Kick-off: 5 t battery transfer cart

We overhaul pumps, gearboxes and press parts in our depots and at customers' plants, and we build our own equipment. Crews now wait for a fork truck to move heavy work between halls. We need a flat, self-propelled cart without rails or a trailing cable. A crane sets the load down and one operator walks beside the cart with a radio transmitter.

**Volume:** 60 a year, middle price class.

**Load:** 5 t on a flat base, with its centre up to 200 mm off the middle across and 350 mm along.

**Fit:** our repair skids are 3000 x 2000 mm and must stand fully on the deck. Our work stands are 500 mm high, and the deck must be level with them. Nothing may stand above it. Gates are 2400 mm wide. Unladen, the cart must hang from a 5 t crane.

**Travel:** 15 m/min, stepless from creep. Drive power 3.5 kW at 48 V, for two hours at full power. Recharge within 12 h from a 230 V, 16 A socket. Outer turning radius at most 5 m. Normal stop within 200 mm from full speed on the level.

**Floor:** smooth concrete, slopes to 2 %, up to 20 mm of twist under the cart, fittings standing up to 50 mm high between the wheels. Indoors, dusty, some splashing.

**Safety:** anyone beside the cart can stop it, it watches the way it is going, and it holds itself when power fails. The battery space follows IEC 62485-3.

**Service:** our fitters have no pit. Battery and brakes must be reached with the cart on its wheels, and a dead cart must be towable.

**Workshop:** we are a steel fabrication shop with ordinary lathes and mills. We cannot machine a welded frame of this size, and we mould no rubber or plastics.

The designer's answer:

**1. What each wheel must carry**

I allow 4.3 t for the cart, so 9.3 t rolls. I take the cart's own centre of mass in the middle. With the load 350 mm toward one axle, that axle carries 9.3 x (1250 + 188) / 2500 = 5.35 t. A load 200 mm off centre across adds 5 x 0.2 / 1.5 = 0.67 t to one driven wheel. The worst driven wheel therefore carries 3.34 t (33 kN) and the worst steered wheel 2.7 t (26 kN).

**2. Four wheels on three points**

Four wheels fixed to a stiff frame could stand on two diagonal ones on a twisted floor, at 4.65 t each. The bought tyres, 300 x 150, are rated 4 t. So the steered axle rocks on a lengthwise pivot, +-2°. That is 1500 x sin 2° = 52 mm from wheel to wheel, against 20 asked. The lightest driven wheel still carries 1.3 t.

**3. Steer the wheels, not the axle**

A wagon axle on a turntable would move each wheel 750 x sin 40° = 482 mm along the cart, through the space that the frame needs. Wheels on their own kingpins sweep a radius of only 168 mm. The inner wheel turns 55° and the outer 38°, and the deck's far corner then sweeps about 4.45 m.

**4. A frame round the battery**

- Two box beams, 1100 apart, leave a bay for 24 cells between them. The tray lifts out through a flush hatch. A tray loaded from the side would cut a beam or a side rail.
- The webs are 20 mm S355 and the flanges 25 mm. Over the tie rods the webs are only 90 high. There each beam sees 26.2 kN x 230 mm = 6.0 kN m, about 46 MPa.
- In mid-length 5 t at one point gives only about 5 MPa. The same plates run through from the neck, so the frame is heavier than stress asks. I accept that at 60 a year.
- The deck is 10 mm plate. Countersunk screws keep the three hatches flush.

**5. Keep the wheel's load off the gearbox**

- A wheel on the gearbox's own shaft, 100 mm out, would put 33 kN x 100 mm on 60 mm of steel: 155 MPa. Between two pillow blocks 260 apart it is 33 x 260 / 4 = 2.1 kN m, or 100 MPa before notches. A side push of 10 kN in curves raises that to about 135. The shaft is 42CrMo4.
- Rolling at 3 % and a 2 % slope ask 91 kN x 0.05 x 0.15 / 2 = 340 N m at each wheel. Each side has a 1.75 kW motor and a 94:1 gearbox, which give 980 N m rated and 1400 peak.
- The spring-applied brake is sprung for 8 N m and holds 8 x 94 = 750 N m, where the slope asks 91 kN x 0.02 x 0.15 / 2 = 140. With 16 N m it would put 1500 into a gearbox rated 1550, a margin of only 3 % that a strong brake can use up. The gear coupling bears 2800. An emergency stop at full load is to be tested.
- At 1500 rpm the cart runs 15 m/min.

**6. Turn the wheels while standing**

- Scrubbing asks about 0.85 x 26.2 kN x 38 mm = 850 N m at each kingpin. Straight ahead the actuator needs 2 x 850 / 200 x 220 / 180 = 10.4 kN.
- At full lock the crank needs 2.5 kN m on a lever of 128 mm: 20 kN, about 21 with friction. I choose a self-locking screw actuator of 25 kN, which holds the angle without a brake.
- It moves 231 mm at 15 mm/s, so lock to lock takes 15 s.
- The rocking beam is a welded box, 110 high. At its middle 26.2 kN x 750 mm gives about 145 MPa, with the holes for trunnion and crank pin counted as empty.

**7. Nothing bored on the frame**

- The rocking axle's bushes sit in two separate blocks, bored on the mill. Four M20 bolts hold them in a slot milled in a pad before it is welded in. The blocks line up on the pivot pin before the bolts are tightened.
- Each gearbox is lined up with a shim, then reamed together with its bed for two dowels.

**8. Power, cables and stopping**

- 3500 W / 48 V is 73 A, about 85 A with losses. Two hours take 170 Ah of 250.
- Slots at the battery hatch's ends give 2 x 700 x 7 mm = 98 cm² for gas, where I take 92 from the standard.
- Battery cables are 35 mm². Cables cross the box beams in welded tubes and reach the rocking axle in slack loops.
- Two boxes behind the skirts have lids on sponge gaskets. The motor controllers sit on a pad that leads their heat into a main beam.
- A safety relay alone sets the direction, and only while the sensor that looks that way is clear. A normal stop is ramped at 0.25 m/s²: 0.25² / (2 x 0.25) = 125 mm.

**Making, at 60 carts a year**

- Frame, forks and rocking beam: mostly flat plate, plasma or laser cut, then welded. The frame's rim is sawn channel. Corners are cut back where long welds and channel radii pass. Most threads in the frame are tapped after welding.
- Panels, skirts, boxes and tray: laser cut and folded sheet.
- Wheel cores: sand-cast steel, 240 a year, with 3° draft. A solid blank 240 x 150 would weigh 53 kg.
- Shafts, pins and rings: turned.
- Bought: tyres on steel bands, bearings, gearmotors, brakes, couplings, actuator, cells, switchgear.

**Assembly and service**

1. Weld the frame upside down on its deck plates, then tap and paint it.
2. Bolt in wheel sets and gearmotors. Line up, ream and dowel the gearboxes.
3. Build the steered axle on the bench and bolt its two pivot blocks to the pad.
4. Turn the cart over. Fit brakes, encoders and motor plugs through the drive hatch, and the charger through its own.
5. Fit boxes, controllers and cables. Lower the battery between its tapered guides.
6. Fit panels, skirts, lifting eyes, towing plates and hatches.

Brakes and battery come out from above. For towing, a hand lever behind the left skirt lifts both brakes. A hexagon on the actuator steers a dead cart. One of the lifting eyes, screwed into an end beam, takes a rigid bar.

**Check against the brief**

| Target | Verdict |
|---|---|
| 5 t, 200 / 350 mm off centre | Tyres met by calculation: worst 3.34 t of 4 t. Fatigue of the drive shafts at their notches and of the rocking beam at its welds isn't shown and must be worked out |
| Deck 3000 x 2000, 500 high, flush | Met; the tyres give 2 to 3 mm under full load |
| Gate 2400 | Met: about 2140 over the lifting eyes |
| 5 t crane | To be tested by weighing, and only with a spreader that evens out its four legs: the 4.3 t allowed puts 1.08 t on each eye, rated 2.5 t, and leaves 0.7 t for spreader and slings |
| 15 m/min, 3.5 kW, 48 V | Met: 1500 / 94 x 3.14 x 0.3 m = 15 m/min, with 2 x 1.75 kW. The joystick sets it steplessly from 1 m/min; creep under load is to be tested |
| Two hours at full power | To be tested: 170 of 250 Ah nominal. Lead-acid cells give less at this rate, so the maker's two-hour capacity must be had first |
| Recharge in 12 h | To be tested: 250 Ah / 30 A = 8.3 h, plus the final stage |
| Turning radius 5 m | Met: about 4.45 m |
| Stop within 200 mm | To be tested: 125 mm of ramp, plus reaction |
| Slope 2 % | Met: 340 of 980 N m |
| Twist 20, fittings 50 mm | Twist met: 52 mm of rocking. Fittings not shown: near a steered wheel tyre squeeze takes 2 mm and the full twist 20 / 2, so that lower edges at 60 mm would miss by about 2. Panels, skirts and corner posts end at 65: 65 - 2 - 20 / 2 = 53. The main beams, at 60, end 275 mm before the steered axle and 90 mm inside its wheels' middle, where the twist takes 8: 60 - 2 - 8 = 50, with nothing left for weld tolerance and tyre wear. Their bottom flanges must be 20 mm thick, not 25, under the same webs, which adds 5 |
| Dust and splashing | To be tested |
| Stop by anyone, watch ahead, hold without power | Stopping met along both sides and at both ends; without the stop on the vent panel, that end would have its nearest one 625 mm round the corner. Holding met: the brakes close without power. The sensors' cover across the full width is to be tested: each end has only one, up to 1100 mm from the cart's side, so its angle must be worked out first and sensors added if it falls short |
| Gas vent | Missed under a flat skid, which covers the slots, so the cart must be charged unladen; to be tested with the deck free: 98 cm². Ducts of 92 cm² in all must lead from the top of the bay, clear of the cables, out through the side rails, and beams and rails be checked for their holes; charging under a skid stays barred until the gas there has been measured with the ducts in. The rest of IEC 62485-3, such as insulation and distance from sparks, has still to be checked |
| Service without a pit | Met: the tray, 704 x 764, lifts through 760 x 800, and the brakes through the drive hatch |
| Towing a dead cart | Met by calculation: brakes and steering can be worked by hand, and each end beam has a threaded boss for one of the lifting eyes, which takes a rigid bar. Towing asks 91 kN x 0.05 = 4.6 kN plus the gearmotors' drag. At 10 kN the end beam, free over 900 mm, sees 10 x 0.9 / 4 = 2.25 kN m, about 100 MPa; that leaves 5.4 kN for drag, or 4.3 N m at each motor, over a third of its rated torque. A plate beside the boss limits towing to 15 m/min, where the motors already turn at 1500 rpm |
| Middle price | Not costed |

Weak spots, open before release unless I accept them:

- The cart must hang from a spreader with vertical, evenly loaded legs, and one must come with each cart; it isn't in the model yet. Leaning slings would chafe on the deck's edge. Two diagonal eyes alone would carry 2.15 t each, too much for eyes of 2 t, so these are rated 2.5 t. The side rail then takes 21 kN x 50 mm = 1.05 kN m at an eye, or 7.4 kN at each flange, 142 apart. Below the boss that bends the 8 mm web with 7.4 kN x 56 mm = 0.41 kN m, about 175 MPa. The model also lacks three changes that I ask for, the gas ducts, the stronger rod ends and the thinner bottom flanges; all must be in before its release.
- Hatches are for spread loads. One foot of 1.25 t in the middle of a rib gives about 195 MPa. The brief's loads have a flat base, so I accept this.
- An outer wheel blocked at full lock could put about 35 kN into its tie rod, and the rod end is rated 23 kN. That is a miss. Rod ends rated at least 42 kN, a fifth above that load, must take its place, with eyes and bolts to suit. Without help from its clamping, the bolt's 16 mm shank would see 35 kN x 15.5 mm = 540 N m, or 1350 MPa. Bolts of 20 mm have to be worked out, with the crank's new height and the room for their heads under the main beams.
- A steered wheel driven against a chock may put 3.8 kN m on its kingpin, an estimate. That is 310 MPa in the 50 mm journal before the notch at its root, so notch and heat treatment must be worked out, and then it needs a test.

design.py (build123d, millimetres) builds the pieces and their assembly, and ends with product, the parts list, where each made piece names the folder of its shop programs. Its other words: bodies: what moves as one, the first standing still; joins: how the copies of a body hold; joints: a tree, each at 0 in the pose drawn; stops: copies that meet at the end of a range; loops: pins that close a linkage; couples: gears, screws, belts and cables; rolls: how it runs on the floor; cables: drawn only; order: each copy with the way it comes from, and how far; show: about six seconds of the product at work; along: threaded on before the wire is fixed; carries: the load of its use; yearly: how many are made in a year; spec: the ratings, loads, sizes and flows of such a product; drives: what moves each axis; tools: tool points with their payload; unit: two parts of one bought reducer or screw. Part 1 of 5:

FILE: design.py
"""Low trackless battery transfer cart, 5 t: two driven wheels, two steered wheels on a rocking axle, 48 V."""

import math

from build123d import *


UP = (Align.CENTER, Align.CENTER, Align.MIN)
DOWN = (Align.CENTER, Align.CENTER, Align.MAX)
SIDES = (-1, 1)  # left, right
PITCH = {3: 0.5, 4: 0.7, 5: 0.8, 6: 1, 8: 1.25, 10: 1.5, 12: 1.75, 16: 2, 20: 2.5, 24: 3}  # ISO 261, coarse
LEAD_IN = 1  # chamfer on shaft ends and bores

# Deck
DECK_W, DECK_L, DECK_H, DECK_T = 2000, 3000, 500, 10
UNDER = DECK_H - DECK_T
HATCH_X, HATCH_Y, HATCH_GAP = 440, 400, 2  # the deck is butt welded from four plates round the hatches
DRIVE_HATCH_L, CHARGER_HATCH_L = 720, 370  # flush covers over the brakes and the charger, at the ends of the battery's hatch
OPENING_NEAR, OPENING_FAR = -HATCH_Y - DRIVE_HATCH_L, HATCH_Y + CHARGER_HATCH_L
DRIVE_HATCH_Y, CHARGER_HATCH_Y = OPENING_NEAR + DRIVE_HATCH_L / 2, OPENING_FAR - CHARGER_HATCH_L / 2
HATCH_SCREW_X, HATCH_SCREW_IN = 418, 55  # from the cart's middle, and from a hatch's end
HATCH_EYES = [(i * 300, i * 85) for i in SIDES]  # M10, for lifting eyes
HATCH_RIB_L, HATCH_RIB_W, HATCH_RIB_T, HATCH_RIB_YS = 740, 80, 20, (-345, -145, 145, 345)
DRIVE_RIB_PITCH = 210
HATCH_VENT_L, HATCH_VENT_W = 700, 7  # a slot at each end lets the cells' gas out at the top: 98 cm2, where IEC 62485-3 asks 92

# Rim of the frame
FRAME_X, FRAME_Y, CLEARANCE = 980, 1490, 60
RAIL_H, RAIL_W, RAIL_T = 150, 75, 8  # the channel's root radius isn't drawn
RAIL_Z = UNDER - RAIL_H
POST_W, POST_T, POST_R = 220, 8, 10
EYE_Y, EYE_Z = 1120, 435
EYE_M, EYE_SHANK, EYE_COLLAR, EYE_OUTER, EYE_INNER = 24, 36, 50, 90, 50  # drawn with the sizes of DIN 580
EYE_BOSS_L, EYE_BOSS_W, EYE_BOSS_T = 110, 70, 30  # lies on the flat of the channel's web
TOW_PLATE_L, TOW_PLATE_H, TOW_PLATE_T, TOW_PLATE_X = 120, 60, 1, 140  # beside the boss in each end beam

# Panels; heights are above the floor
SHEET_T, SHEET_R, PANEL_LIP, PANEL_GAP = 3, 3, 25, 2
PANEL_LOW, PANEL_TOP = 65, RAIL_Z - 1  # the floor's twist takes 10 near a steered wheel
PANEL_X, SKIRT_Y = FRAME_X - POST_W - PANEL_GAP, FRAME_Y - POST_W - PANEL_GAP
RECESS = POST_T - SHEET_T
VENT_L, VENT_H, VENT_X, VENT_ZS = 315, 28, 487, (145, 265)
NOTCH_W, NOTCH_Z = 512, 100
LUG_X, LUG_ZS, HANGER_X, HANGER_ZS = 725, (110, 300), 210, (205, 295)
LUG_YS = (FRAME_Y - FRAME_X + LUG_X, 470)  # along the sides
LUG_W, LUG_LOW, HANGER_W, HANGER_LOW, LUG_T = 120, 80, 60, 180, 10
LAMP_W, LAMP_H, LAMP_BASE, LAMP_LENS, LAMP_Z, LAMP_SCREWS = 106, 116, 8, 36, 256, 70
SENSOR_W, SENSOR_H, SENSOR_D, SENSOR_X, SENSOR_Z, SENSOR_SCREWS = 48, 64, 18, 100, 305, 44
LEAD_HOLE, LAMP_SOCKET = 16, 40  # hole for a plug; the lamp's socket lies so far below its middle
WELD_NUT_HOLE = 7  # for the pilot of a weld nut M5, DIN 929
CLIP_LANE, CLIP_X, CLIP_AXIS, CLIP_REACH, CLIP_BAND = 135, -35, 8.3, 13.5, 0.8  # P-clip for the panel cable, clear of the panel's screws

# Fittings of the control panel, across and above the floor
KEY_AT, RESET_AT, STOP_AT, GAUGE_AT, AERIAL_AT, STRIP_AT = (440, 295), (490, 295), (560, 295), (330, 288), (630, 295), (490, 236)
BUTTON_HOLE, ROUND_HOLE, ROUND_SCREWS, STRIP_L, STRIP_H, STRIP_SCREWS = 22.5, 52.5, 70, 180, 36, 140
BUTTON_BARREL, BUTTON_DEPTH = 16, 47
END_STOP_AT = (285, 230)  # on the vent panel, between a hanger and the vents

# Fittings on the frame, at windows in the skirts: a stop near each corner, isolator and inlet on the right, brake release on the left
FITTING_X, FITTING_Z, FITTING_H, FITTING_SCREWS = 880, 265, 140, 110
ISOLATOR_AT, INLET_AT, EARTH_AT = -90, 35, (105, 20)  # from the middle of the bar
ISOLATOR_WAY, INLET_WAY, REAR_GLAND, ISOLATOR_GLANDS, INLET_W = 64, 30, 30, 32, 70  # cables enter from behind
WINDOW_Y, WINDOW_L, WINDOW_H = 660, 230, 120
STOP_Y, STOP_BOX, STOP_BASE, STOP_BOX_H, STOP_WALL, STOP_ENTRY, STOP_WINDOW = 875, 68, 27, 53, 2.5, 13.5, 110
STOP_X = 900  # each mushroom stands 17 proud of its skirt, and the deck's edge guards it
STOP_SCREWS = [(i * 20, i * 27) for i in SIDES]
HANDLE_L, HANDLE_W, HANDLE_PIVOT, HANDLE_CRANK, HANDLE_WIRES, HANDLE_SWING = 160, 16, 45, 35, 32, 100  # the wires pull 22 and pass centre at 90 deg

# Main box beams and cross members
WEB_T, FLANGE_T, PAD_T, RIB_T = 20, 25, 25, 12
BEAM_X, BEAM_W, TOP_FLANGE_W, LOW_FLANGE_W = 550, 200, 340, 220
BEAM_IN, BEAM_OUT = BEAM_X - BEAM_W / 2, BEAM_X + BEAM_W / 2
WEB_LOW, WEB_TOP = CLEARANCE + FLANGE_T, UNDER - FLANGE_T
BAY_Y, STATION_PITCH, END_STATION = 430, 350, 950  # walls of the battery bay, and the last deep members
STATIONS = (-END_STATION, -BAY_Y, BAY_Y, END_STATION)
DEEP_Y, NOSE_Y, NOSE_Z = 965, 1020, 375  # the web is deep between the axles and shallow over the tie rods
TONGUE_LOW, TONGUE_TOP = RAIL_Z + RAIL_T + 4, UNDER - RAIL_T - 4  # ends that reach into the channels
ROOT_SNIPE = 12  # their corners clear a rolled channel's root radius
CROSS_FLANGE_W, SNIPE = 60, 20
CONDUIT_D, CONDUIT_WALL, CONDUIT_L, CONDUIT_Z, CONDUIT_YS = 80, 5, 220, 390, (-600, -280, 280, 600)
WAY_D, WAY_X, LOW_WAY, RAIL_WAY_D, RAIL_WAY = 80, 800, (300, 190), 40, (935, 392)  # cable holes
STRAP_L, STRAP_W, STRAP_HOLES = 200, 40, 140
NEAR_SHELF, FAR_SHELF, SHELF_W, SHELF_TOP, TIE_PITCH = -560, 630, 60, 257, 100  # bars that carry the cables across the bays
FENCE_Y, FENCE_L, FENCE_H = 1190, 400, 40  # keeps the cables in the left side rail, off the fork
GUN_HOLE = 20  # a grease gun reaches each kingpin through the side rail

# Wheels and traction
WHEEL_D, WHEEL_W, CORE_D, TRACK, WHEELBASE = 300, 150, 240, 1500, 2500
# A press-on tyre: 22.8 kN squeezes its polyurethane 8 %. Its band is sold 0.1 to 0.4 tight on the rim, and at 0.1 grips with 8 kN m
BAND_T, TYRE_FIT = 8, 0.1
TYRE_LEAD, TYRE_LEAD_D = 18, 239.6  # one end of the rim leads the tyre on
AXLE_X, AXLE_Y, AXLE_Z = TRACK / 2, WHEELBASE / 2, WHEEL_D / 2
RIM_BORE, CORE_WEB, CORE_DRAFT, CORE_FILLET = 200, 30, 3, 10
DRIVE_HUB_D, DRIVE_HUB_L, STEER_HUB_D = 104, 100, 124
SHAFT_D, SHAFT_COLLAR, SHAFT_IN, SHAFT_OUT, SHAFT_PLAY = 60, 72, 295, 178, 0.02
WHEEL_FIT = 0.05  # the wheel's seat is r6; its grip alone carries 3900 N m
SHAFT_GROOVE, SHAFT_CLIP, SHAFT_GROOVE_W = 57, 2, 2.15  # circlip DIN 471
KEY_W, KEY_H, KEY_IN_SHAFT, KEY_IN_HUB, WHEEL_KEY_L = 18, 11, 7, 4.4, 90  # DIN 6885 A
COUPLING_KEY_L = 110  # 89 MPa on its flank at rated torque, 127 at the controller's limit
BLOCK_AT, BLOCK_H, BLOCK_L, BLOCK_W, BLOCK_FOOT, BLOCK_BOLTS = 130, 69.8, 241, 70, 25, 184  # pillow block UCP212
BLOCK_TOP, BLOCK_BODY, INSERT_D, INSERT_W, RING_D, RING_L, RING_SHORT = 138, 45, 110, 27, 75.6, 65.1, 25.4
SEAT_Z = AXLE_Z + BLOCK_H
TAIL_Z, TAIL_L = SEAT_Z + PAD_T, 2 * (FRAME_Y - RAIL_W - AXLE_Y)
PAD_L, PAD_W = 260, 80
COUPLING_D, COUPLING_L, COUPLING_HUB_D, COUPLING_HUB, COUPLING_GAP = 120, 90, 88, 120, 10
TEETH, TEETH_D, TEETH_W, GRUB_L = 36, 102, 20, 12  # the coupling's teeth and set screws
RATIO, GEARBOX_X, GEARBOX_W, GEARBOX_FOOT = 94, 205, 200, 160
GEARBOX_BOLTS = [(i * 125, j * 90) for i in SIDES for j in SIDES]
GEARBOX_DOWELS = [(i * 125, i * 60) for i in SIDES]  # reamed through foot and bed together once the coupling is in line
DOWEL_D, DOWEL_L, DOWEL_PROUD = 10.01, 60, 10  # m6; the end with the pulling thread stands below the foot
FOOT_Z, FOOT_L, FOOT_W, SHIM_T = AXLE_Z + GEARBOX_FOOT, 300, 230, 3  # the shim's thickness is chosen to line up the coupling
BED_Z, BED_W, BED_WEBS = FOOT_Z + SHIM_T, 300, 120
GUARD_X, GUARD_L, GUARD_W, GUARD_LOW, GUARD_LIP = 445, 274, 170, 78, 30
ROOF_X, GUARD_ROOF, GUARD_NOTCH = 345, 144, 84  # tip and width of the tongue over the coupling, width of the notch round the shaft
LUBE_D, LUBE_DEEP, LUBE_HOLE = 8, 2, 11  # the coupling's flush nipples, and the guard's holes for a grease gun from behind the vent panel
GUARD_SCREWS = [(x, j * 103) for x in (45, 110) for j in SIDES]
SHALLOW_STATIONS = (-AXLE_Y - BED_WEBS, -AXLE_Y + BED_WEBS, BAY_Y + STATION_PITCH)
MOTOR_Y, MOTOR_Z, MOTOR_D, MOTOR_L = 200, 15, 136, 220  # flange from the wheel's axis
B5_D, B5_T, B5_SPIGOT, B5_PCD, B5_SHAFT, B5_SHAFT_L = 200, 12, 130, 165, 24, 50  # IEC 90 B5 flange
TERMINAL_Z, TERMINAL_L, TERMINAL_H, MOTOR_SOCKET = 100, 90, 125, 100  # the motor's terminal box, and its socket above the axis
BRAKE_D, BRAKE_L, BRAKE_PCD, BRAKE_BORE, BRAKE_HUB, BRAKE_DISC, BRAKE_PLATE = 128, 48.4, 112, 20, 34, 9, 7
BRAKE_FLANGE, BRAKE_FLANGE_BORE = 9, 55  # the brake's own steel counter face, between its disc and the motor's end shield
BRAKE_SEAT = MOTOR_L + BRAKE_FLANGE
RELEASE_Z, RELEASE_L, RELEASE_SWING, ABUTMENT_Z = 26, 150, 8, 70  # the brake's release lever and the abutment of its Bowden cable
ENCODER_D, ENCODER_L, ENCODER_BORE, ENCODER_EARS, ENCODER_SOCKET = 58, 36, 15, 76, 15

# Taper roller bearing 30210 with its seal 70 x 90 x 10 and lock nut KM9
TAPER_BORE, TAPER_OD, TAPER_T, TAPER_CONE, TAPER_CUP, TAPER_SHOULDER = 50, 90, 21.75, 20, 17, 78
SEAL_D, SEAL_W, SEAL_ROOM = 70, 10, 12
NUT_M, NUT_PITCH, NUT_D, NUT_H, THREAD_L, RELIEF_D, RELIEF_W = 45, 1.5, 65, 10, 14, 42.5, 4
SLIDE_FIT, RUN_FIT, PRESS_FIT = 0.03, 0.08, 0.06  # on the shaft
CUP_SEAT = TAPER_OD - PRESS_FIT  # P7, for a bearing's outer ring
FIT_UP = 0.4  # play of a hole round a piece that is welded into it

# Steered axle; heights are above the floor
CROWN_Z, CROWN_X, CROWN_Y, ARM_L, ARM_R, FORK_IN, LEG_W, LEG_R = 312, 112, 70, 200, 26, 82, 120, 50
CROWN_TOP, ARM_TIP = CROWN_Z + PAD_T, 21  # the arm's tip clears the side rail at full lock
KINGPIN_FLANGE, KINGPIN_PILOT, KINGPIN_PILOT_L, KINGPIN_PCD = 100, 50, 12, 80  # eight screws M10, grade 10.9, keep it shut on the crown; a chock asks 3.8 kN m
ROOT_R, ROOT_RING, ROOT_CHAMFER = 6, 8, 6.5  # kingpins and crank pin run into their shoulders in a radius, which a chamfered ring bridges
HEAD_ROOM_D, HEAD_ROOM = 17.5, 10.5  # their counterbores
BIG_SEAL_D, BIG_SEAL_W = 120, 12  # runs on the kingpin's flange
HOUSING_D, HOUSING_FLANGE, HOUSING_FLANGE_T, HOUSING_PCD, HOUSING_PLAY = 112, 170, 32, 145, 0.5
AXLE_FLAT, AXLE_STOP_L, AXLE_STOP_H = 27, 60, 20  # a flat on the axle's head lies under a welded bar
ROCKER_LOW, ROCKER_H, ROCKER_IN, ROCKER_INSET, ROCK = 341, 110, 65, 4, 2
ROCKER_TOP, PIVOT_Z, ROCKER_UNDER = ROCKER_LOW + ROCKER_H, ROCKER_LOW + ROCKER_H / 2, ROCKER_LOW + ROCKER_INSET
WHEEL_CUP = SEAL_ROOM + TAPER_T
LOW_CUP, TOP_CUP, NIPPLE_Z = WHEEL_CUP + ROOT_RING, 70, 64  # in the kingpin housing
BOX_END, ROCKER_END, NOTCH_RUN = AXLE_X - HOUSING_FLANGE / 2 - 5, AXLE_X + HOUSING_FLANGE / 2, 30  # the webs run on over the housings' flanges
PIN_D, BUSH_D, BUSH_L, BUSH_FLANGE, BOSS_D, BOSS_L, END_PLAY = 50, 60, 30, 5, 75, 179, 0.5
PIVOT_FIT, JOURNAL_END = 0.15, 130  # the pivot's journals keep 0.1 of play in the pressed bushes
PIVOT_FACE, PIVOT_GAP = BOSS_L / 2 + END_PLAY + BUSH_FLANGE, FRAME_Y - RAIL_W - PAD_T - AXLE_Y
PIVOT_BLOCK_L, PIVOT_BLOCK_H, PIVOT_BLOCK_T, PIVOT_BOLTS = 270, 120, 40, 220
PIVOT_PAD_L, PIVOT_SLOT_W, PIVOT_SLOT = 400, 271, 4  # one milled slot seats both blocks
PIVOT_SEAT = UNDER - PAD_T + PIVOT_SLOT
ROCK_STOP_W, ROCK_STOP_L = 60, 160
ROCK_STOP_X = (UNDER - WEB_T - PIVOT_Z - ROCKER_H / 2 / math.cos(math.radians(ROCK))) / math.tan(math.radians(ROCK))
BALL_BORE, BALL_W, BALL_D, EYE_D, EYE_W, STUD_L, STUD_THREAD, JAM_NUT = 16, 21, 28.58, 42, 15, 66, 40, 8  # rod end M16
ROD_D, ROD_SHORT, ROD_TAP, ROD_SPACER = 28, 40, 32, 5
ROD_STACK = BALL_W + ROD_SPACER + PAD_T
SHOULDER_L, SHOULDER_THREAD = 50, 18  # shoulder screw ISO 7379, 1 shorter than the stack that its nut clamps
ROD_Z = CROWN_Z - ROD_SPACER - BALL_W / 2
CRANK_X, CRANK_L, CRANK_ARM, CRANK_R, LOCK = 70, 220, 180, 62, 40  # 40 deg at the crank steers 55 inside and 38 outside
CRANK_Z = ROD_Z - BALL_W / 2 - ROD_SPACER - PAD_T
CRANK_FOOT_D, CRANK_FOOT, CRANK_PILOT, CRANK_HUB_L, CRANK_WASHER_T, CRANK_NECK = 90, 20, 40, 62, 10, 65
BRACE_X, BRACE_TAB = 50, 60  # a diaphragm on each side of the trunnion stands over the weld of the crank pin's foot
CRANK_HUB_Z = ROCKER_UNDER - CRANK_FOOT - ROOT_RING - END_PLAY - BUSH_FLANGE - CRANK_HUB_L
ROD_L = math.hypot(AXLE_X - CRANK_X, CRANK_L - ARM_L)
ANCHOR_X, ANCHOR_W, ANCHOR_IN, ANCHOR_R, ANCHOR_YS = 620, 300, 36, 60, (-15, 55)  # the actuator's rear pin, and its hangers inboard of the wheel's sweep
CLEVIS_W, CLEVIS_R, CLEVIS_PIN, CLEVIS_HEAD, CLIP_D, CLIP_T = 52, 24, 20, 28, 19, 1.2  # circlip DIN 471
EYE_BUSH_D, EYE_BUSH_FIT, EYE_BUSH_JOINT = 23, 0.03, 0.3  # wrapped bush ISO 3547, 20 x 23 x 25, pressed into an H7 eye, on an f7 pin
RAM_D, RAM_TUBE, RAM_GEAR, RAM_MOTOR, RAM_PISTON, RAM_TUBE_L, RAM_MOTOR_END = 40, 65, 80, 80, 30, 415, 295
RAM_Z = CRANK_Z + PAD_T / 2
STROKE = [round(math.hypot(ANCHOR_X + i * CRANK_ARM * math.sin(math.radians(LOCK)), CRANK_ARM * (1 - math.cos(math.radians(LOCK)))) - ANCHOR_X) for i in SIDES]
LOCK_STOP_AT, LOCK_STOP_L, OVERRUN = 75, 80, 2  # along the crank's edge; length behind its face; degrees past full lock
SCALE_D, SCALE_H, SCALE_Z = 100, 14, 296  # magnetic ring of the angle sensor
READER_X, READER_SOCKET, FEELER_W, FEELER_SCREWS, FEELER_SLOT = 66, 23, 30, 44, 10
SWITCH_AT = (141, -37)  # the crank's edge covers a third of a switch's face at full lock
JUNCTION_AT, JUNCTION_L, JUNCTION_H, JUNCTION_SCREWS, PORT_PITCH = (285, 30), 110, 36, 130, 26  # gathers the leads of reader and switches

# Battery
CELL_X, CELL_Y, CELL_H, CELL_ROWS, CELL_COLUMNS, CELL_GAP = 171, 111, 330, 4, 6, 1
POLE_X, POLE_D, POLE_H, LINK_W = 30, 24, 35, 25
LINK_L = CELL_Y + CELL_GAP
TRAY_X, TRAY_Y, TRAY_T, TRAY_R, TRAY_END, TAB_W, TAB_L = 352, 382, 6, 8, 338, 440, 44
TRAY_BOLTS = [(i * 290, j * 364) for i in SIDES for j in SIDES]
BAR_X, BAR_W, BAR_T, BAR_Y = CELL_X + CELL_GAP, 30, 10, 370
SLING_D, SLING_Y, SLING_Z = 16, 364, 310  # holes for shackles in the tray's sides
COVER_X, COVER_Y, PILLAR_L = 335, 320, 40
PILLARS = [(i * BAR_X, j * 2 * LINK_L) for i in SIDES for j in SIDES]
BEARER_Y, BEARER_W, BEARER_T = 390, 180, 15
GUIDE_X, GUIDE_Y, GUIDE_PLAY, GUIDE_TAPER = 210, 340, 3, 100  # guides catch a tray that hangs 18 off centre
SOCKET_X, SOCKET_Y, SOCKET_Z, SOCKET_SHELF, HAND_X, HAND_L = 405, 45, 360, 180, 430, 200  # the battery's sockets, under a notch in the top flange
TRAY_Z = CLEARANCE + BEARER_T
CELL_Z, TRAY_END_H = TRAY_Z + TRAY_T, CELL_H - TRAY_R - 2 * TRAY_T
POLE_Z = CELL_Z + CELL_H + POLE_H

# Electrical boxes: x along the box, y up, z out of its back
BOX_L, BOX_H, BOX_D, BOX_Z, BOX_MOUNTS, MOUNT_D, MOUNT_H = 760, 210, 140, 205, 355, 30, 20
BOX_X = BEAM_OUT + RIB_T + MOUNT_H
RIM_IN, RIM_OUT, LID_PLAY, LID_FLANGE = 15, 20, 4, 20  # a flat rim is welded all round the box's mouth, and the lid's flanges reach over it
GASKET_W, GASKET_T, GASKET_IN, WELD_NUT_H = 15, 6, 2, 4  # the lid lands on the rim's weld nuts, which squeezes its sponge by a third
LID_Z, LID_L, LID_H = BOX_D + SHEET_T + WELD_NUT_H, *[size + 2 * (RIM_OUT + LID_PLAY + SHEET_T) for size in (BOX_L, BOX_H)]
LID_PITCH, LID_RELIEF = 180, 2  # the screws stand outside the gasket
LID_SCREWS = [(n * LID_PITCH, j * (BOX_H + RIM_OUT) / 2) for n in range(-2, 3) for j in SIDES] + [(i * (BOX_L + RIM_OUT) / 2, 0) for i in SIDES]
GLAND_Z, PLUG_H, EAR = 45, 50, 10
# place along the box, width, height and depth of each unit
MINUS_BAR, POWER_TERMINALS, CONVERTER = (-280, 38, 110, 60), (-140, 230, 110, 60), (10, 55, 120, 60)
BRANCH_FUSES, MAIN_FUSE = (72, 55, 110, 60), (292, 100, 70, 60)
CONTACTORS = [(x, 62, 100, 80) for x in (205, 137)]
STEER_DRIVER, CONTROL_TERMINALS = (-285, 100, 120, 60), (-140, 180, 110, 60)
SAFETY_RELAY, RECEIVER = (0, 68, 100, 110), (280, 90, 120, 60)
POWER_UNITS = [MINUS_BAR, POWER_TERMINALS, CONVERTER, BRANCH_FUSES, *CONTACTORS, MAIN_FUSE]
CONTROL_UNITS = [STEER_DRIVER, CONTROL_TERMINALS, SAFETY_RELAY, RECEIVER]
# place along the box and thread of each cable's gland
POWER_GLANDS = {"minus": (CONDUIT_YS[1], 25), "left drive": (-238, 25), "right drive": (-196, 25), "commands": (-158, 16), "near stop": (-126, 16), "far stop": (-94, 16),
                "link": (-54, 25), "charger": (72, 25), "from isolator": (205, 25), "plus": (CONDUIT_YS[2], 25), "to isolator": (322, 25)}
CONTROL_GLANDS = {"actuator": (-285, 25), "link": (-210, 25), "panel": (-168, 25), "far stop": (-130, 16), "near stop": (-98, 16), "release": (-66, 16), "lock-out": (-16, 16),
                  "sensor": (16, 16), "angle": (80, 16), "lamp": (130, 16), "aerial": (280, 16)}
# The motor controllers sit outside the boxes, on a pad that leads their 170 W into the right main beam
CONTROLLERS = [(x, 115, 130, 70) for x in (70, -70)]
HEAT_PAD_Y, HEAT_PAD_L, HEAT_PAD_H = -660, 280, 190
BOARD_X, BOARD_L, BOARD_W, BOARD_T, BOARD_EDGE, STANDOFF_L = 130, 160, 100, 1.6, 5, 10
BOARD_HOLES = [(i * x, j * (BOARD_W / 2 - BOARD_EDGE)) for i in SIDES for x in (25, BOARD_L / 2 - BOARD_EDGE) for j in SIDES]
BOARD_PLUG_Y, BOARD_PLUG_XS = 38, (-50, 0, 50)
CHARGER_W, CHARGER_H, CHARGER_D, CHARGER_MOUNTS, CHARGER_Z = 220, 180, 90, 130, 220

# Keyed cable plugs: thread, its pitch and length, grip, length to the cable's end or bend, and the arm of an angled one
SMALL_PLUG, AERIAL_PLUG = (8, 1, 6, 12, 20, 22), (8, 0.75, 6, 12, 12, 22)  # IEC 61076-2-104, and FME
SIGNAL_PLUG, BIG_PLUG, MOTOR_PLUG = (12, 1, 8, 20, 47, 0), (23, 1, 10, 28, 60, 0), (40, 1.5, 14, 46, 90, 0)
BOWDEN_D, BOWDEN_BEND = 6, 70


def holes(points, d):
    """Round holes in the sketch that is open."""
    with Locations(*points):
        Circle(d / 2, mode=Mode.SUBTRACT)


def socket(plug, place):
    """The threaded socket for a plug in the part that is open; the place's z points out of it."""
    with Locations(place):
        Cylinder(plug[0] / 2, plug[2] + 0.5, align=DOWN, mode=Mode.SUBTRACT)


def rims(part, *circles):
    """The circular edges about z with these radii and heights."""
    return [e for e in part.edges().filter_by(GeomType.CIRCLE) if any(abs(e.radius - r) < 0.01 and abs(e.arc_center.Z - z) < 0.01 for r, z in circles)]


def pair(spacing, x=0, y=0):
    """Two points, one above the other."""
    return [(x, y + j * spacing / 2) for j in SIDES]


def on_circle(pcd, angles):
    return [(pcd / 2 * math.cos(math.radians(a)), pcd / 2 * math.sin(math.radians(a))) for a in angles]


def folded(corners, thick, radius):
    """Section of a folded sheet on the xz plane; the corners run along one face, with the sheet on their left."""
    outer = [Vector(*c) for c in corners]
    inward = [Vector(-(b - a).Y, (b - a).X).normalized() * thick for a, b in zip(outer, outer[1:])]
    inner = [outer[0] + inward[0], *(c + a + b for c, a, b in zip(outer[1:], inward, inward[1:])), outer[-1] + inward[-1]]
    left = [a.cross(b).Z > 0 for a, b in zip(inward, inward[1:])]
    with BuildSketch(Plane.XZ) as section:
        with BuildLine():
            FilletPolyline(*outer, radius=[radius + thick if turn else radius for turn in left])
            FilletPolyline(*inner, radius=[radius if turn else radius + thick for turn in left])
            Line(outer[0], inner[0])
            Line(outer[-1], inner[-1])
        make_face()
    return section.sketch


def hatch_screws(length, y=0):
    return [p for i in SIDES for p in pair(length - 2 * HATCH_SCREW_IN, i * HATCH_SCREW_X, y)]


DECK_SCREWS = hatch_screws(2 * HATCH_Y) + hatch_screws(DRIVE_HATCH_L, DRIVE_HATCH_Y) + hatch_screws(CHARGER_HATCH_L, CHARGER_HATCH_Y)
FLANGE_TAPS = [(x - BEAM_X, y) for x, y in DECK_SCREWS if x > 0]
B5_BOLTS = on_circle(B5_PCD, (45, 135, 225, 315))
BRAKE_BOLTS = on_circle(BRAKE_PCD, (90, 210, 330))
BOX_SCREWS = [p for i in SIDES for p in pair(STRAP_HOLES, i * BOX_MOUNTS)]
CHARGER_SCREWS = [p for i in SIDES for p in pair(STRAP_HOLES, i * CHARGER_MOUNTS)]
PANEL_SCREWS = [(i * x, z) for i in SIDES for x, zs in ((LUG_X, LUG_ZS), (HANGER_X, HANGER_ZS)) for z in zs]
SKIRT_SCREWS = [(i * y, z) for i in SIDES for y in LUG_YS for z in LUG_ZS]
LAMP_HOLES = [(i * LAMP_SCREWS / 2, LAMP_Z) for i in SIDES]
SENSOR_HOLES = pair(SENSOR_SCREWS, -SENSOR_X, SENSOR_Z)
LEAD_HOLES = [(0, LAMP_Z - LAMP_SOCKET), (-SENSOR_X, SENSOR_Z)]
STRIP_HOLES = [(STRIP_AT[0] + i * STRIP_SCREWS / 2, STRIP_AT[1]) for i in SIDES]
FEELER_HOLES = [*pair(FEELER_SCREWS, READER_X), *[(i * SWITCH_AT[0] + k * FEELER_SCREWS / 2, SWITCH_AT[1]) for i in SIDES for k in SIDES],
                *[(JUNCTION_AT[0] + i * JUNCTION_SCREWS / 2, JUNCTION_AT[1]) for i in SIDES]]
GAUGE_SCREWS = pair(ROUND_SCREWS, *GAUGE_AT)
CLIP_SCREWS = [(CLIP_X, CLIP_LANE + CLIP_REACH)]
GUARD_HOLES = [(GUARD_X + x - BEAM_X, y) for x, y in GUARD_SCREWS]
KINGPIN_SCREWS = on_circle(KINGPIN_PCD, [22.5 + 45 * n for n in range(8)])
HOUSING_SCREWS = on_circle(HOUSING_PCD, (40, 140, 220, 320))
PIVOT_HOLES = [(i * PIVOT_BOLTS / 2, j * (PIVOT_FACE + PIVOT_BLOCK_T / 2)) for j in SIDES for i in SIDES]
FITTING_Y, FITTING_L = (BAY_Y + END_STATION) / 2, END_STATION - BAY_Y - WEB_T
FITTING_HOLES = pair(FITTING_SCREWS, ISOLATOR_AT) + pair(FITTING_SCREWS, INLET_AT)
BED_BOLTS = [(i * GEARBOX_X + x, y) for i in SIDES for x, y in GEARBOX_BOLTS]
BED_DOWELS = [(i * GEARBOX_X + x, y) for i in SIDES for x, y in GEARBOX_DOWELS]


def unit_screws(units):
    return [p for x, w, h, d in units for p in pair(h + 2 * EAR, x)]


# ---------------------------------------------------------------- deck


def deck_end(length):
    """Runs across the whole deck, from the hatches' opening on y = 0 to the cart's end."""
    with BuildPart() as plate:
        with BuildSketch() as outline:
            Rectangle(DECK_W, length, align=(Align.CENTER, Align.MIN))
            fillet(outline.vertices().group_by(Axis.Y)[-1], 3)
        extrude(amount=DECK_T)
    return plate.part


def make_deck_end_plate():
    return deck_end(DECK_L / 2 + OPENING_NEAR)


def make_deck_far_plate():
    return deck_end(DECK_L / 2 - OPENING_FAR)


def make_deck_side_plate():
    with BuildPart() as plate:
        with BuildSketch():
            Rectangle(DECK_W / 2 - HATCH_X, OPENING_FAR - OPENING_NEAR, align=(Align.MIN, Align.CENTER))
        extrude(amount=DECK_T)
    return plate.part


def hatch_plate(length, vented=False):
    """Lies on the main beams' top flanges, flush with the deck."""
    with BuildPart() as hatch:
        with BuildSketch():
            RectangleRounded(2 * (HATCH_X - HATCH_GAP), length - 2 * HATCH_GAP, 3)
            if vented:
                with Locations(*pair(length - 2 * HATCH_GAP)):
                    RectangleRounded(HATCH_VENT_L, 2 * HATCH_VENT_W, 3, mode=Mode.SUBTRACT)
            holes(HATCH_EYES, 10)
        extrude(amount=DECK_T)
        with Locations(*[(x, y, DECK_T) for x, y in hatch_screws(length)]):
            CounterSinkHole(11 / 2, 22.4 / 2, counter_sink_angle=90)  # ISO 10642 M10
    return hatch.part


def make_hatch():
    return hatch_plate(2 * HATCH_Y, vented=True)


def make_drive_hatch():
    """Opens on the brakes, the encoders and the motors' plugs."""
    return hatch_plate(DRIVE_HATCH_L)


def make_charger_hatch():
    return hatch_plate(CHARGER_HATCH_L)


def make_hatch_rib():
    with BuildPart() as rib:
        with BuildSketch():
            Rectangle(HATCH_RIB_L, HATCH_RIB_W)
        extrude(amount=HATCH_RIB_T)
    return rib.part


# ---------------------------------------------------------------- rim of the frame


def mitred_channel(half):
    """Channel along x with its back on z = 0, mitred at both ends."""
    with BuildPart() as channel:
        with BuildSketch(Plane.YZ):
            Rectangle(RAIL_H, RAIL_W, align=(Align.CENTER, Align.MIN))
            with Locations((0, RAIL_T)):
                Rectangle(RAIL_H - 2 * RAIL_T, RAIL_W, align=(Align.CENTER, Align.MIN), mode=Mode.SUBTRACT)
        extrude(amount=half, both=True)
        for i in SIDES:
            split(bisect_by=Plane(origin=(i * half, 0, 0), z_dir=(-i, 0, -1)))
    return channel.part


def make_end_beam():
    with BuildPart() as beam:
        add(mitred_channel(FRAME_X))
        with Locations((0, EYE_Z - RAIL_Z - RAIL_H / 2, 0)):  # for a lifting eye that takes the tow bar
            Cylinder((EYE_M + 1) / 2, RAIL_T, align=UP, mode=Mode.SUBTRACT)
    return beam.part


def make_side_rail():
    with BuildPart() as rail:
        add(mitred_channel(FRAME_Y))
        with Locations(*[(i * EYE_Y, EYE_Z - RAIL_Z - RAIL_H / 2, 0) for i in SIDES]):
            Cylinder((EYE_M + 1) / 2, RAIL_T, align=UP, mode=Mode.SUBTRACT)
        with Locations(*[(i * AXLE_Y, ROCKER_LOW + NIPPLE_Z - RAIL_Z - RAIL_H / 2, 0) for i in SIDES]):  # at both ends, so that one rail serves either side
            Cylinder(GUN_HOLE / 2, RAIL_T, align=UP, mode=Mode.SUBTRACT)
    return rail.part


def make_eye_boss():
    with BuildPart() as boss:
        Box(EYE_BOSS_L, EYE_BOSS_W, EYE_BOSS_T, align=UP)
        Hole(EYE_M / 2)
    return boss.part


def make_towing_plate():
    """Asks for a rigid bar and 15 m/min at most; its words aren't drawn."""
    with BuildPart() as plate:
        with BuildSketch():
            RectangleRounded(TOW_PLATE_L, TOW_PLATE_H, 5)
        extrude(amount=TOW_PLATE_T)
    return plate.part


def make_corner_post():
    with BuildPart() as post:
        extrude(folded([(-POST_W, 0), (0, 0), (0, POST_W)], POST_T, POST_R), amount=RAIL_Z - PANEL_LOW, dir=(0, 1, 0))
    return post.part


def panel_carrier(width, low, heights, taps=()):
    """Flat that hangs under a channel and takes two panel screws; y is the height above the floor."""
    with BuildPart() as carrier:
        with BuildSketch() as outline:
            with Locations((0, low)):
                Rectangle(width, RAIL_Z - low, align=(Align.CENTER, Align.MIN))
            fillet(outline.vertices().group_by(Axis.Y)[0], 5)
            holes([(0, z) for z in heights], 10)
            if taps:
                holes(taps, 5)
        extrude(amount=LUG_T)
    return carrier.part


def make_panel_lug():
    return panel_carrier(LUG_W, LUG_LOW, LUG_ZS)


def make_clip_lug():
    """A panel lug that also takes the cable clip."""
    return panel_carrier(LUG_W, LUG_LOW, LUG_ZS, CLIP_SCREWS)


def make_cable_fence():
    with BuildPart() as fence:
        with BuildSketch() as outline:
            Rectangle(FENCE_L, FENCE_H, align=(Align.CENTER, Align.MIN))
            fillet(outline.vertices().group_by(Axis.Y)[-1], 10)
        extrude(amount=RAIL_T)
    return fence.part


def make_panel_hanger():
    return panel_carrier(HANGER_W, HANGER_LOW, HANGER_ZS)


def make_fitting_bar():
    """Spans two outriggers and carries isolator and inlet, or the brake release."""
    with BuildPart() as bar:
        with BuildSketch():
            Rectangle(FITTING_L, FITTING_H)
            holes([(ISOLATOR_AT, 0)], ISOLATOR_WAY)
            holes([(INLET_AT, 0)], INLET_WAY)
            holes(FITTING_HOLES, 5)
        extrude(amount=LUG_T)
    return bar.part


def make_stop_bracket():
    with BuildPart() as bracket:
        with BuildSketch():
            RectangleRounded(2 * (END_STATION - WEB_T / 2 - STOP_Y), FITTING_H, 3)
            holes(STOP_SCREWS, 4)
        extrude(amount=LUG_T)
    return bracket.part


# ---------------------------------------------------------------- main beams and cross members


def make_top_flange():
    with BuildPart() as flange:
        with BuildSketch():
            with Locations((0, RAIL_W - FRAME_Y)):
                Rectangle(TOP_FLANGE_W, FRAME_Y - RAIL_W + AXLE_Y - PIVOT_GAP - PAD_T, align=(Align.CENTER, Align.MIN))
            with Locations((-TOP_FLANGE_W / 2, 0)):
                RectangleRounded(2 * (HAND_X - BEAM_X + TOP_FLANGE_W / 2), HAND_L, SNIPE, mode=Mode.SUBTRACT)
            holes(FLANGE_TAPS, 10)
        extrude(amount=FLANGE_T)
    return flange.part


def make_beam_web():
    """x is along the cart, y the height above the floor."""
    tail, tip, nose = RAIL_W - FRAME_Y, RAIL_T - FRAME_Y, AXLE_Y - PIVOT_GAP
    with BuildPart() as web:
        with BuildSketch() as outline:
            Polygon((tip, TONGUE_LOW), (tail, TONGUE_LOW), (tail, TAIL_Z), (tail + TAIL_L, TAIL_Z), (-DEEP_Y, WEB_LOW), (DEEP_Y, WEB_LOW),
                    (NOSE_Y, NOSE_Z), (nose, NOSE_Z), (nose, WEB_TOP), (tip, WEB_TOP), align=None)
            chamfer(outline.vertices().group_by(Axis.X)[0], ROOT_SNIPE)
            holes([(y, CONDUIT_Z) for y in CONDUIT_YS], CONDUIT_D + FIT_UP)
        extrude(amount=WEB_T)
    return web.part


def make_bottom_flange():
    with BuildPart() as flange:
        with BuildSketch():
            Rectangle(LOW_FLANGE_W, 2 * (DEEP_Y + 10))
        extrude(amount=FLANGE_T)
    return flange.part


def make_tail_plate():
    """Closes the shallow end of a main beam, seats the inner pillow block and roofs the coupling."""
    with BuildPart() as plate:
        with BuildSketch():
            Rectangle(LOW_FLANGE_W, TAIL_L)
            Rectangle(BEAM_X - ROOF_X, GUARD_ROOF, align=(Align.MAX, Align.CENTER))
            holes(pair(BLOCK_BOLTS, AXLE_X - BLOCK_AT - BEAM_X), 16)
            holes(GUARD_HOLES, 8)
        extrude(amount=PAD_T)
    return plate.part


def make_diaphragm():
    with BuildPart() as plate:
        with BuildSketch() as outline:
            with Locations((0, WEB_LOW)):
                Rectangle(BEAM_W - 2 * WEB_T, WEB_TOP - WEB_LOW, align=(Align.CENTER, Align.MIN))
            chamfer(outline.vertices(), SNIPE)  # clears the long welds and vents the box
        extrude(amount=WEB_T)
    return plate.part


def make_conduit():
    with BuildPart() as tube:
        Cylinder(CONDUIT_D / 2, CONDUIT_L)
        Hole(CONDUIT_D / 2 - CONDUIT_WALL)
    return tube.part


def cross_plate(low, ways, tongue=0):
    """Stands between the main beams, from this height up to their top flanges; a tongue reaches down between their bottom flanges."""
    with BuildPart() as plate:
        with BuildSketch() as outline:
            with Locations((0, low)):
                Rectangle(2 * BEAM_IN, WEB_TOP - low, align=(Align.CENTER, Align.MIN))
            chamfer(outline.vertices(), SNIPE / 2)
            if tongue:
                with Locations((0, low)):
                    Rectangle(2 * (BEAM_X - SNIPE) - LOW_FLANGE_W, tongue, align=(Align.CENTER, Align.MAX))
            holes(ways, WAY_D)
        extrude(amount=WEB_T)
    return plate.part


def make_bulkhead():
    return cross_plate(WEB_LOW, [(0, PIVOT_Z), *[(i * LOW_WAY[0], LOW_WAY[1]) for i in SIDES]], WEB_LOW - TRAY_Z)


def make_cross_web():
    return cross_plate(BED_Z + PAD_T, [(0, PIVOT_Z)])


def make_cross_flange():
    with BuildPart() as flange:
        with BuildSketch():
            Rectangle(2 * BEAM_X - TOP_FLANGE_W, CROSS_FLANGE_W)
        extrude(amount=FLANGE_T)
    return flange.part


def make_outrigger():
    """Carries the side rail from a main beam; x is across the cart, y the height above the floor."""
    flange, edge, tip = BEAM_X + TOP_FLANGE_W / 2 + SNIPE / 2, FRAME_X - RAIL_W, FRAME_X - RAIL_T
    foot, notch = tip - LUG_T, RAIL_Z - SNIPE
    with BuildPart() as plate:
        with BuildSketch() as outline:
            Polygon((BEAM_OUT, WEB_LOW + SNIPE), (BEAM_OUT + SNIPE, WEB_LOW), (foot, WEB_LOW), (foot, notch), (edge, notch), (edge, TONGUE_LOW), (tip, TONGUE_LOW),
                    (tip, TONGUE_TOP), (edge, TONGUE_TOP), (edge, UNDER), (flange, UNDER), (flange, WEB_TOP), (BEAM_OUT + SNIPE, WEB_TOP), (BEAM_OUT, WEB_TOP - SNIPE), align=None)
            chamfer(outline.vertices().group_by(Axis.X)[-1], ROOT_SNIPE)
            holes([(WAY_X, CONDUIT_Z)], WAY_D)
            holes([RAIL_WAY], RAIL_WAY_D)
        extrude(amount=WEB_T)
    return plate.part


def make_wheel_cheek():
    """Carries the outer pillow block; x is along the cart, y the height above the floor."""
    tail, tip, back = RAIL_W - FRAME_Y, RAIL_T - FRAME_Y, -END_STATION - WEB_T / 2
    with BuildPart() as plate:
        with BuildSketch() as outline:
            Polygon((tip, TONGUE_LOW), (tail, TONGUE_LOW), (tail, TAIL_Z), (tail + TAIL_L, TAIL_Z), (back, WEB_LOW + 5 * SNIPE), (back, UNDER),
                    (tail, UNDER), (tail, TONGUE_TOP), (tip, TONGUE_TOP), align=None)
            chamfer(outline.vertices().group_by(Axis.X)[0], ROOT_SNIPE)
            holes([(i * BLOCK_BOLTS / 2 - AXLE_Y, TAIL_Z) for i in SIDES], 2 * SNIPE)  # room for the tap
        extrude(amount=WEB_T)
    return plate.part


def make_bearing_pad():
    with BuildPart() as pad:
        with BuildSketch():
            RectangleRounded(PAD_W, PAD_L, 5)
            holes(pair(BLOCK_BOLTS), 16)
        extrude(amount=PAD_T)
    return pad.part


def make_gearbox_bed():
    with BuildPart() as bed:
        with BuildSketch():
            Rectangle(2 * BEAM_IN, BED_W)
            holes(BED_BOLTS, 16)
            holes(BED_DOWELS, 10)
        extrude(amount=PAD_T)
    return bed.part


def make_gearbox_shim():
    with BuildPart() as shim:
        with BuildSketch():
            RectangleRounded(FOOT_L, FOOT_W, 15)
            holes(GEARBOX_BOLTS, 17.5)
            holes(GEARBOX_DOWELS, 12)
        extrude(amount=SHIM_T)
    return shim.part


GUARD_H = SEAT_Z - GUARD_LOW
LUBE_AT = (AXLE_X - SHAFT_IN - COUPLING_GAP / 2 - GUARD_X, AXLE_Z - GUARD_LOW)  # along the guard, and above its bottom


def make_coupling_guard():
    """A trough under the coupling, along y; its bottom is on z = 0."""
    side, lip = GUARD_W / 2, GUARD_H - SHEET_T
    with BuildPart() as guard:
        section = folded([(-side - GUARD_LIP, lip), (-side, lip), (-side, 0), (side, 0), (side, lip), (side + GUARD_LIP, lip)], SHEET_T, SHEET_R)
        extrude(section, amount=GUARD_L / 2, both=True)
        with Locations(*[(y, x, GUARD_H) for x, y in GUARD_SCREWS]):
            Cylinder(9 / 2, SHEET_T, align=DOWN, mode=Mode.SUBTRACT)
        with Locations(Location((0, *LUBE_AT), (0, 90, 0))):
            Hole(LUBE_HOLE / 2)
    return guard.part


def make_guard_end():
    """Closes the trough toward the pillow block; y is the height above the trough's bottom."""
    with BuildPart() as end:
        with BuildSketch() as outline:
            with Locations((0, SHEET_T)):
                Rectangle(GUARD_W - 2 * SHEET_T, GUARD_H - SHEET_T, align=(Align.CENTER, Align.MIN))
            chamfer(outline.vertices().group_by(Axis.Y)[0], SHEET_R)
            with Locations((0, AXLE_Z - GUARD_LOW)):
                Circle(GUARD_NOTCH / 2, mode=Mode.SUBTRACT)
                Rectangle(GUARD_NOTCH, GUARD_H, align=(Align.CENTER, Align.MIN), mode=Mode.SUBTRACT)
        extrude(amount=SHEET_T)
    return end.part


def make_pivot_plate():
    """Carries one edge of the pivot pad; y is the height above the floor."""
    with BuildPart() as plate:
        with BuildSketch():
            with Locations((0, RAIL_Z)):
                Rectangle(2 * BEAM_IN, RAIL_H, align=(Align.CENTER, Align.MIN))
        extrude(amount=PAD_T)
    return plate.part


def make_pivot_pad():
    """Its back lies against the deck."""
    with BuildPart() as pad:
        with BuildSketch():
            Rectangle(PIVOT_PAD_L, 2 * PIVOT_GAP)
            holes(PIVOT_HOLES, 20)
        extrude(amount=PAD_T)
        with Locations((0, 0, PAD_T)):
            Box(PIVOT_SLOT_W, 2 * PIVOT_GAP, PIVOT_SLOT, align=DOWN, mode=Mode.SUBTRACT)
    return pad.part


def make_pivot_block():
    """The bore is the origin. Both blocks line up on the pivot pin, and their end play is set, before their bolts are tightened."""
    with BuildPart() as block:
        with BuildSketch():
            with Locations((0, PIVOT_SEAT - PIVOT_Z)):
                Rectangle(PIVOT_BLOCK_L, PIVOT_BLOCK_H, align=(Align.CENTER, Align.MAX))
            holes([(0, 0)], BUSH_D)
        extrude(amount=PIVOT_BLOCK_T)
        chamfer(rims(block, (BUSH_D / 2, PIVOT_BLOCK_T)), LEAD_IN)
        with Locations(*[Location((i * PIVOT_BOLTS / 2, 0, PIVOT_BLOCK_T / 2), (90, 0, 0)) for i in SIDES]):
            Hole(22 / 2)
    return block.part


def make_rock_stop():
    with BuildPart() as stop:
        with BuildSketch():
            RectangleRounded(ROCK_STOP_W, ROCK_STOP_L, 3)
        extrude(amount=WEB_T)
    return stop.part


def make_tray_bearer():
    with BuildPart() as bearer:
        with BuildSketch():
            Rectangle(2 * BEAM_X - LOW_FLANGE_W, BEARER_W)
            holes([(x, y - BEARER_Y) for x, y in TRAY_BOLTS if y > 0], 12)
        extrude(amount=BEARER_T)
    return bearer.part


def tray_guide(wall, tray, mouth):
    """Stands edge on to the battery tray and tapers back to the edge of the bay's mouth; y is the height above the floor."""
    low, edge = WEB_LOW + SNIPE, tray + GUIDE_PLAY
    with BuildPart() as guide:
        with BuildSketch():
            Polygon((edge, low), (wall, low), (wall, WEB_TOP - SNIPE / 2), (wall - SNIPE / 2, WEB_TOP), (mouth, WEB_TOP), (edge, WEB_TOP - GUIDE_TAPER), align=None)
        extrude(amount=LUG_T)
    return guide.part


def make_end_guide():
    return tray_guide(BAY_Y - WEB_T / 2, TRAY_Y, BAY_Y - CROSS_FLANGE_W / 2)


def make_side_guide():
    return tray_guide(BEAM_IN, TRAY_X, BEAM_X - TOP_FLANGE_W / 2)


def make_socket_shelf():
    """Takes the battery's two sockets; x is the distance from the cart's middle."""
    with BuildPart() as shelf:
        with BuildSketch() as outline:
            with Locations((BEAM_IN, 0)):
                Rectangle((TOP_FLANGE_W - BEAM_W) / 2, SOCKET_SHELF, align=(Align.MAX, Align.CENTER))
            fillet(outline.vertices().group_by(Axis.X)[0], 10)
            holes(pair(2 * SOCKET_Y, SOCKET_X), 25.5)
        extrude(amount=TRAY_T)
    return shelf.part


def make_heat_pad():
    """Welded all round to the main beam; the motor controllers are bedded on it in heat paste."""
    with BuildPart() as pad:
        with BuildSketch():
            RectangleRounded(HEAT_PAD_L, HEAT_PAD_H, 10)
            holes(unit_screws(CONTROLLERS), 5)
        extrude(amount=RIB_T)
    return pad.part


def make_mount_strap():
    with BuildPart() as strap:
        with BuildSketch():
            RectangleRounded(STRAP_W, STRAP_L, 3)
            holes(pair(STRAP_HOLES), 8)
        extrude(amount=RIB_T)
    return strap.part


def make_cable_shelf():
    """With holes for cable ties."""
    with BuildPart() as shelf:
        with BuildSketch():
            Rectangle(2 * BEAM_IN, SHELF_W)
            with GridLocations(TIE_PITCH, 1, 6, 1):
                Circle(10 / 2, mode=Mode.SUBTRACT)
        extrude(amount=RAIL_T)
    return shelf.part

# ---------------------------------------------------------------- panels


def panel_blank(half):
    """Outer face on z = 0, lower edge folded inward; y is the height above the floor."""
    with BuildPart() as blank:
        section = folded([(-PANEL_TOP, 0), (-PANEL_LOW, 0), (-PANEL_LOW, PANEL_LIP)], SHEET_T, SHEET_R)
        extrude(Rot(0, 0, -90) * section, amount=half, both=True)
    return blank.part


def end_panel():
    """What both ends have: notch, screw holes, and the holes for lamp and sensor."""
    with BuildPart() as panel:
        add(panel_blank(PANEL_X))
        with BuildSketch():
            with Locations((0, NOTCH_Z)):
                RectangleRounded(NOTCH_W, NOTCH_Z, SHEET_R, align=(Align.CENTER, Align.MAX))
        extrude(amount=PANEL_LIP, mode=Mode.SUBTRACT)
        for points, d in ((PANEL_SCREWS, 11), (LAMP_HOLES + SENSOR_HOLES, 5.5), (LEAD_HOLES, LEAD_HOLE)):
            with Locations(*points):
                Hole(d / 2)
    return panel.part


def make_vent_panel():
    with BuildPart() as panel:
        add(end_panel())
        with BuildSketch():
            with Locations(*[(i * VENT_X, z) for i in SIDES for z in VENT_ZS]):
                RectangleRounded(VENT_L, VENT_H, 5)
            with Locations(END_STOP_AT):
                Circle(BUTTON_HOLE / 2)
        extrude(amount=SHEET_T, mode=Mode.SUBTRACT)
    return panel.part


def make_control_panel():
    with BuildPart() as panel:
        add(end_panel())
        for points, d in (([KEY_AT, RESET_AT, STOP_AT], BUTTON_HOLE), ([GAUGE_AT], ROUND_HOLE), ([AERIAL_AT], 12.5), (STRIP_HOLES, 5.5), (GAUGE_SCREWS, WELD_NUT_HOLE)):
            with Locations(*points):
                Hole(d / 2)
    return panel.part


def make_side_skirt():
    with BuildPart() as skirt:
        add(panel_blank(SKIRT_Y))
        with Locations(*SKIRT_SCREWS):
            Hole(11 / 2)
        with BuildSketch():
            with Locations(*[(i * STOP_Y, FITTING_Z) for i in SIDES]):
                RectangleRounded(STOP_WINDOW, STOP_WINDOW, 10)
            with Locations((-WINDOW_Y, FITTING_Z)):
                RectangleRounded(WINDOW_L, WINDOW_H, 10)
        extrude(amount=SHEET_T, mode=Mode.SUBTRACT)
    return skirt.part


# ---------------------------------------------------------------- wheels and wheel shafts


def core_blank(hub_d, hub_l, stock=0):
    """Rim, web and hub of a cast wheel core, without its bore; stock is left on the faces that are turned."""
    lean = math.tan(math.radians(CORE_DRAFT))
    rim, hub, web = WHEEL_W / 2 + stock, hub_l / 2 + stock, CORE_WEB / 2
    with BuildPart() as core:
        with BuildSketch(Plane.XZ) as section:
            half = [(hub_d / 2 - stock * lean, hub), (hub_d / 2 + (hub_l / 2 - web) * lean, web), (RIM_BORE / 2 - (WHEEL_W / 2 - web) * lean, web), (RIM_BORE / 2 + stock * lean, rim), (CORE_D / 2 + stock, rim)]
            crown = [(CORE_D / 2 + stock + rim * lean / 2, 0)] if stock else []
            Polygon((0, hub), *half, *crown, *[(r, -z) for r, z in reversed(half)], (0, -hub), align=None)
            fillet([v for v in section.vertices() if abs(abs(v.Y) - web) < 0.01], CORE_FILLET)
        revolve(axis=Axis.Z)
        if not stock:
            with BuildSketch(Plane.XY.offset(-rim)):
                Circle(CORE_D)
                Circle(TYRE_LEAD_D / 2, mode=Mode.SUBTRACT)
            extrude(amount=TYRE_LEAD, mode=Mode.SUBTRACT)
    return core.part


def make_drive_core():
    with BuildPart() as core:
        add(core_blank(DRIVE_HUB_D, DRIVE_HUB_L))
        Hole(SHAFT_D / 2)
        chamfer(rims(core, *[(SHAFT_D / 2, i * DRIVE_HUB_L / 2) for i in SIDES]), LEAD_IN)
        Box(SHAFT_D / 2 + KEY_IN_HUB, KEY_W, DRIVE_HUB_L, align=(Align.MIN, Align.CENTER, Align.CENTER), mode=Mode.SUBTRACT)
    return core.part


def make_steer_core():
    with BuildPart() as core:
        add(core_blank(STEER_HUB_D, WHEEL_W))
        Hole(TAPER_SHOULDER / 2)
        with Locations(*[(0, 0, i * WHEEL_W / 2) for i in SIDES]):
            Cylinder(CUP_SEAT / 2, 2 * WHEEL_CUP, mode=Mode.SUBTRACT)  # seats for bearings and seals
        chamfer(rims(core, *[(CUP_SEAT / 2, i * WHEEL_W / 2) for i in SIDES]), LEAD_IN)
    return core.part


COLLAR_FROM, RING_END = RING_SHORT - BLOCK_AT, BLOCK_AT - RING_SHORT + RING_L
KEYWAYS = ((0, WHEEL_KEY_L), (COUPLING_HUB / 2 - SHAFT_IN, COUPLING_KEY_L))  # middle and length


def make_drive_shaft():
    """z runs outward from the middle of the wheel."""
    radius = (SHAFT_D - SHAFT_PLAY) / 2
    with BuildPart() as shaft:
        with Locations((0, 0, -SHAFT_IN)):
            Cylinder(radius, SHAFT_IN + SHAFT_OUT, align=UP)
        Cylinder((SHAFT_D + WHEEL_FIT) / 2, DRIVE_HUB_L)
        with Locations((0, 0, COLLAR_FROM)):
            Cylinder(SHAFT_COLLAR / 2, -DRIVE_HUB_L / 2 - COLLAR_FROM, align=UP)
        chamfer(rims(shaft, (radius, -SHAFT_IN), (radius, SHAFT_OUT), (SHAFT_COLLAR / 2, COLLAR_FROM), (SHAFT_COLLAR / 2, -DRIVE_HUB_L / 2)), LEAD_IN)
        for way in SIDES:
            with BuildSketch(Plane.XY.offset(way * RING_END)):
                Circle(SHAFT_D)
                Circle(SHAFT_GROOVE / 2, mode=Mode.SUBTRACT)
            extrude(amount=way * SHAFT_GROOVE_W, mode=Mode.SUBTRACT)
        with BuildSketch(Plane.YZ.offset(SHAFT_D / 2 - KEY_IN_SHAFT)):
            for middle, length in KEYWAYS:
                with Locations((0, middle)):
                    SlotOverall(length, KEY_W, rotation=90)
        extrude(amount=KEY_H, mode=Mode.SUBTRACT)
    return shaft.part


def turned_ring(outer, bore, length, edge):
    """A plain ring with all four edges broken."""
    with BuildPart() as ring:
        Cylinder(outer / 2, length, align=UP)
        Hole(bore / 2)
        chamfer(ring.edges().filter_by(GeomType.CIRCLE), edge)
    return ring.part


CONE_BACK = WHEEL_W / 2 - SEAL_ROOM  # from the wheel's middle to the back of an inner ring
# outside, bore, length and chamfer of the plain rings
SLEEVE = (SHAFT_COLLAR, SHAFT_D + 0.2, -COLLAR_FROM - DRIVE_HUB_L / 2, LEAD_IN / 2)
SEAL_COLLAR = (SEAL_D, TAPER_BORE + 0.1, FORK_IN - CONE_BACK, LEAD_IN)
BEARING_SPACER = (TAPER_BORE + 9, TAPER_BORE + 0.3, 2 * (CONE_BACK - TAPER_CONE), LEAD_IN / 2)
ROD_RING = (BALL_W + 1, BALL_BORE + 0.2, ROD_SPACER, 0.3)


def make_wheel_sleeve():
    """Faced to suit, so that both circlips snap in."""
    return turned_ring(*SLEEVE)


def make_seal_collar():
    return turned_ring(*SEAL_COLLAR)


def make_bearing_spacer():
    """Faced to suit, for 0.05 to 0.1 of end play in the wheel's bearings."""
    return turned_ring(*BEARING_SPACER)


def nut_end(shoulder):
    """Half outline of a shaft's end for a lock nut, from the shoulder on: relief groove, thread, chamfer."""
    end = shoulder + THREAD_L + 1
    return [(RELIEF_D / 2, shoulder), (RELIEF_D / 2, shoulder + RELIEF_W), (NUT_M / 2, shoulder + RELIEF_W), (NUT_M / 2, end - NUT_PITCH), (NUT_M / 2 - NUT_PITCH, end), (0, end)]


FORK_OUT = FORK_IN + WEB_T


def make_wheel_axle():
    radius = (TAPER_BORE - SLIDE_FIT) / 2
    with BuildPart() as axle:
        with BuildSketch(Plane.XZ):
            Polygon((0, -FORK_OUT - NUT_H), (NUT_D / 2, -FORK_OUT - NUT_H), (NUT_D / 2, -FORK_OUT), (radius, -FORK_OUT), (radius, FORK_OUT - 2), *nut_end(FORK_OUT - 2), align=None)
        revolve(axis=Axis.Z)
        chamfer(rims(axle, (NUT_D / 2, -FORK_OUT - NUT_H), (radius, FORK_OUT - 2)), LEAD_IN)
        with Locations((AXLE_FLAT, 0, -FORK_OUT)):
            Box(NUT_D, NUT_D, NUT_H, align=(Align.MIN, Align.CENTER, Align.MAX), mode=Mode.SUBTRACT)
    return axle.part


def make_axle_stop():
    with BuildPart() as stop:
        with BuildSketch():
            RectangleRounded(AXLE_STOP_L, AXLE_STOP_H, 3)
        extrude(amount=NUT_H)
    return stop.part
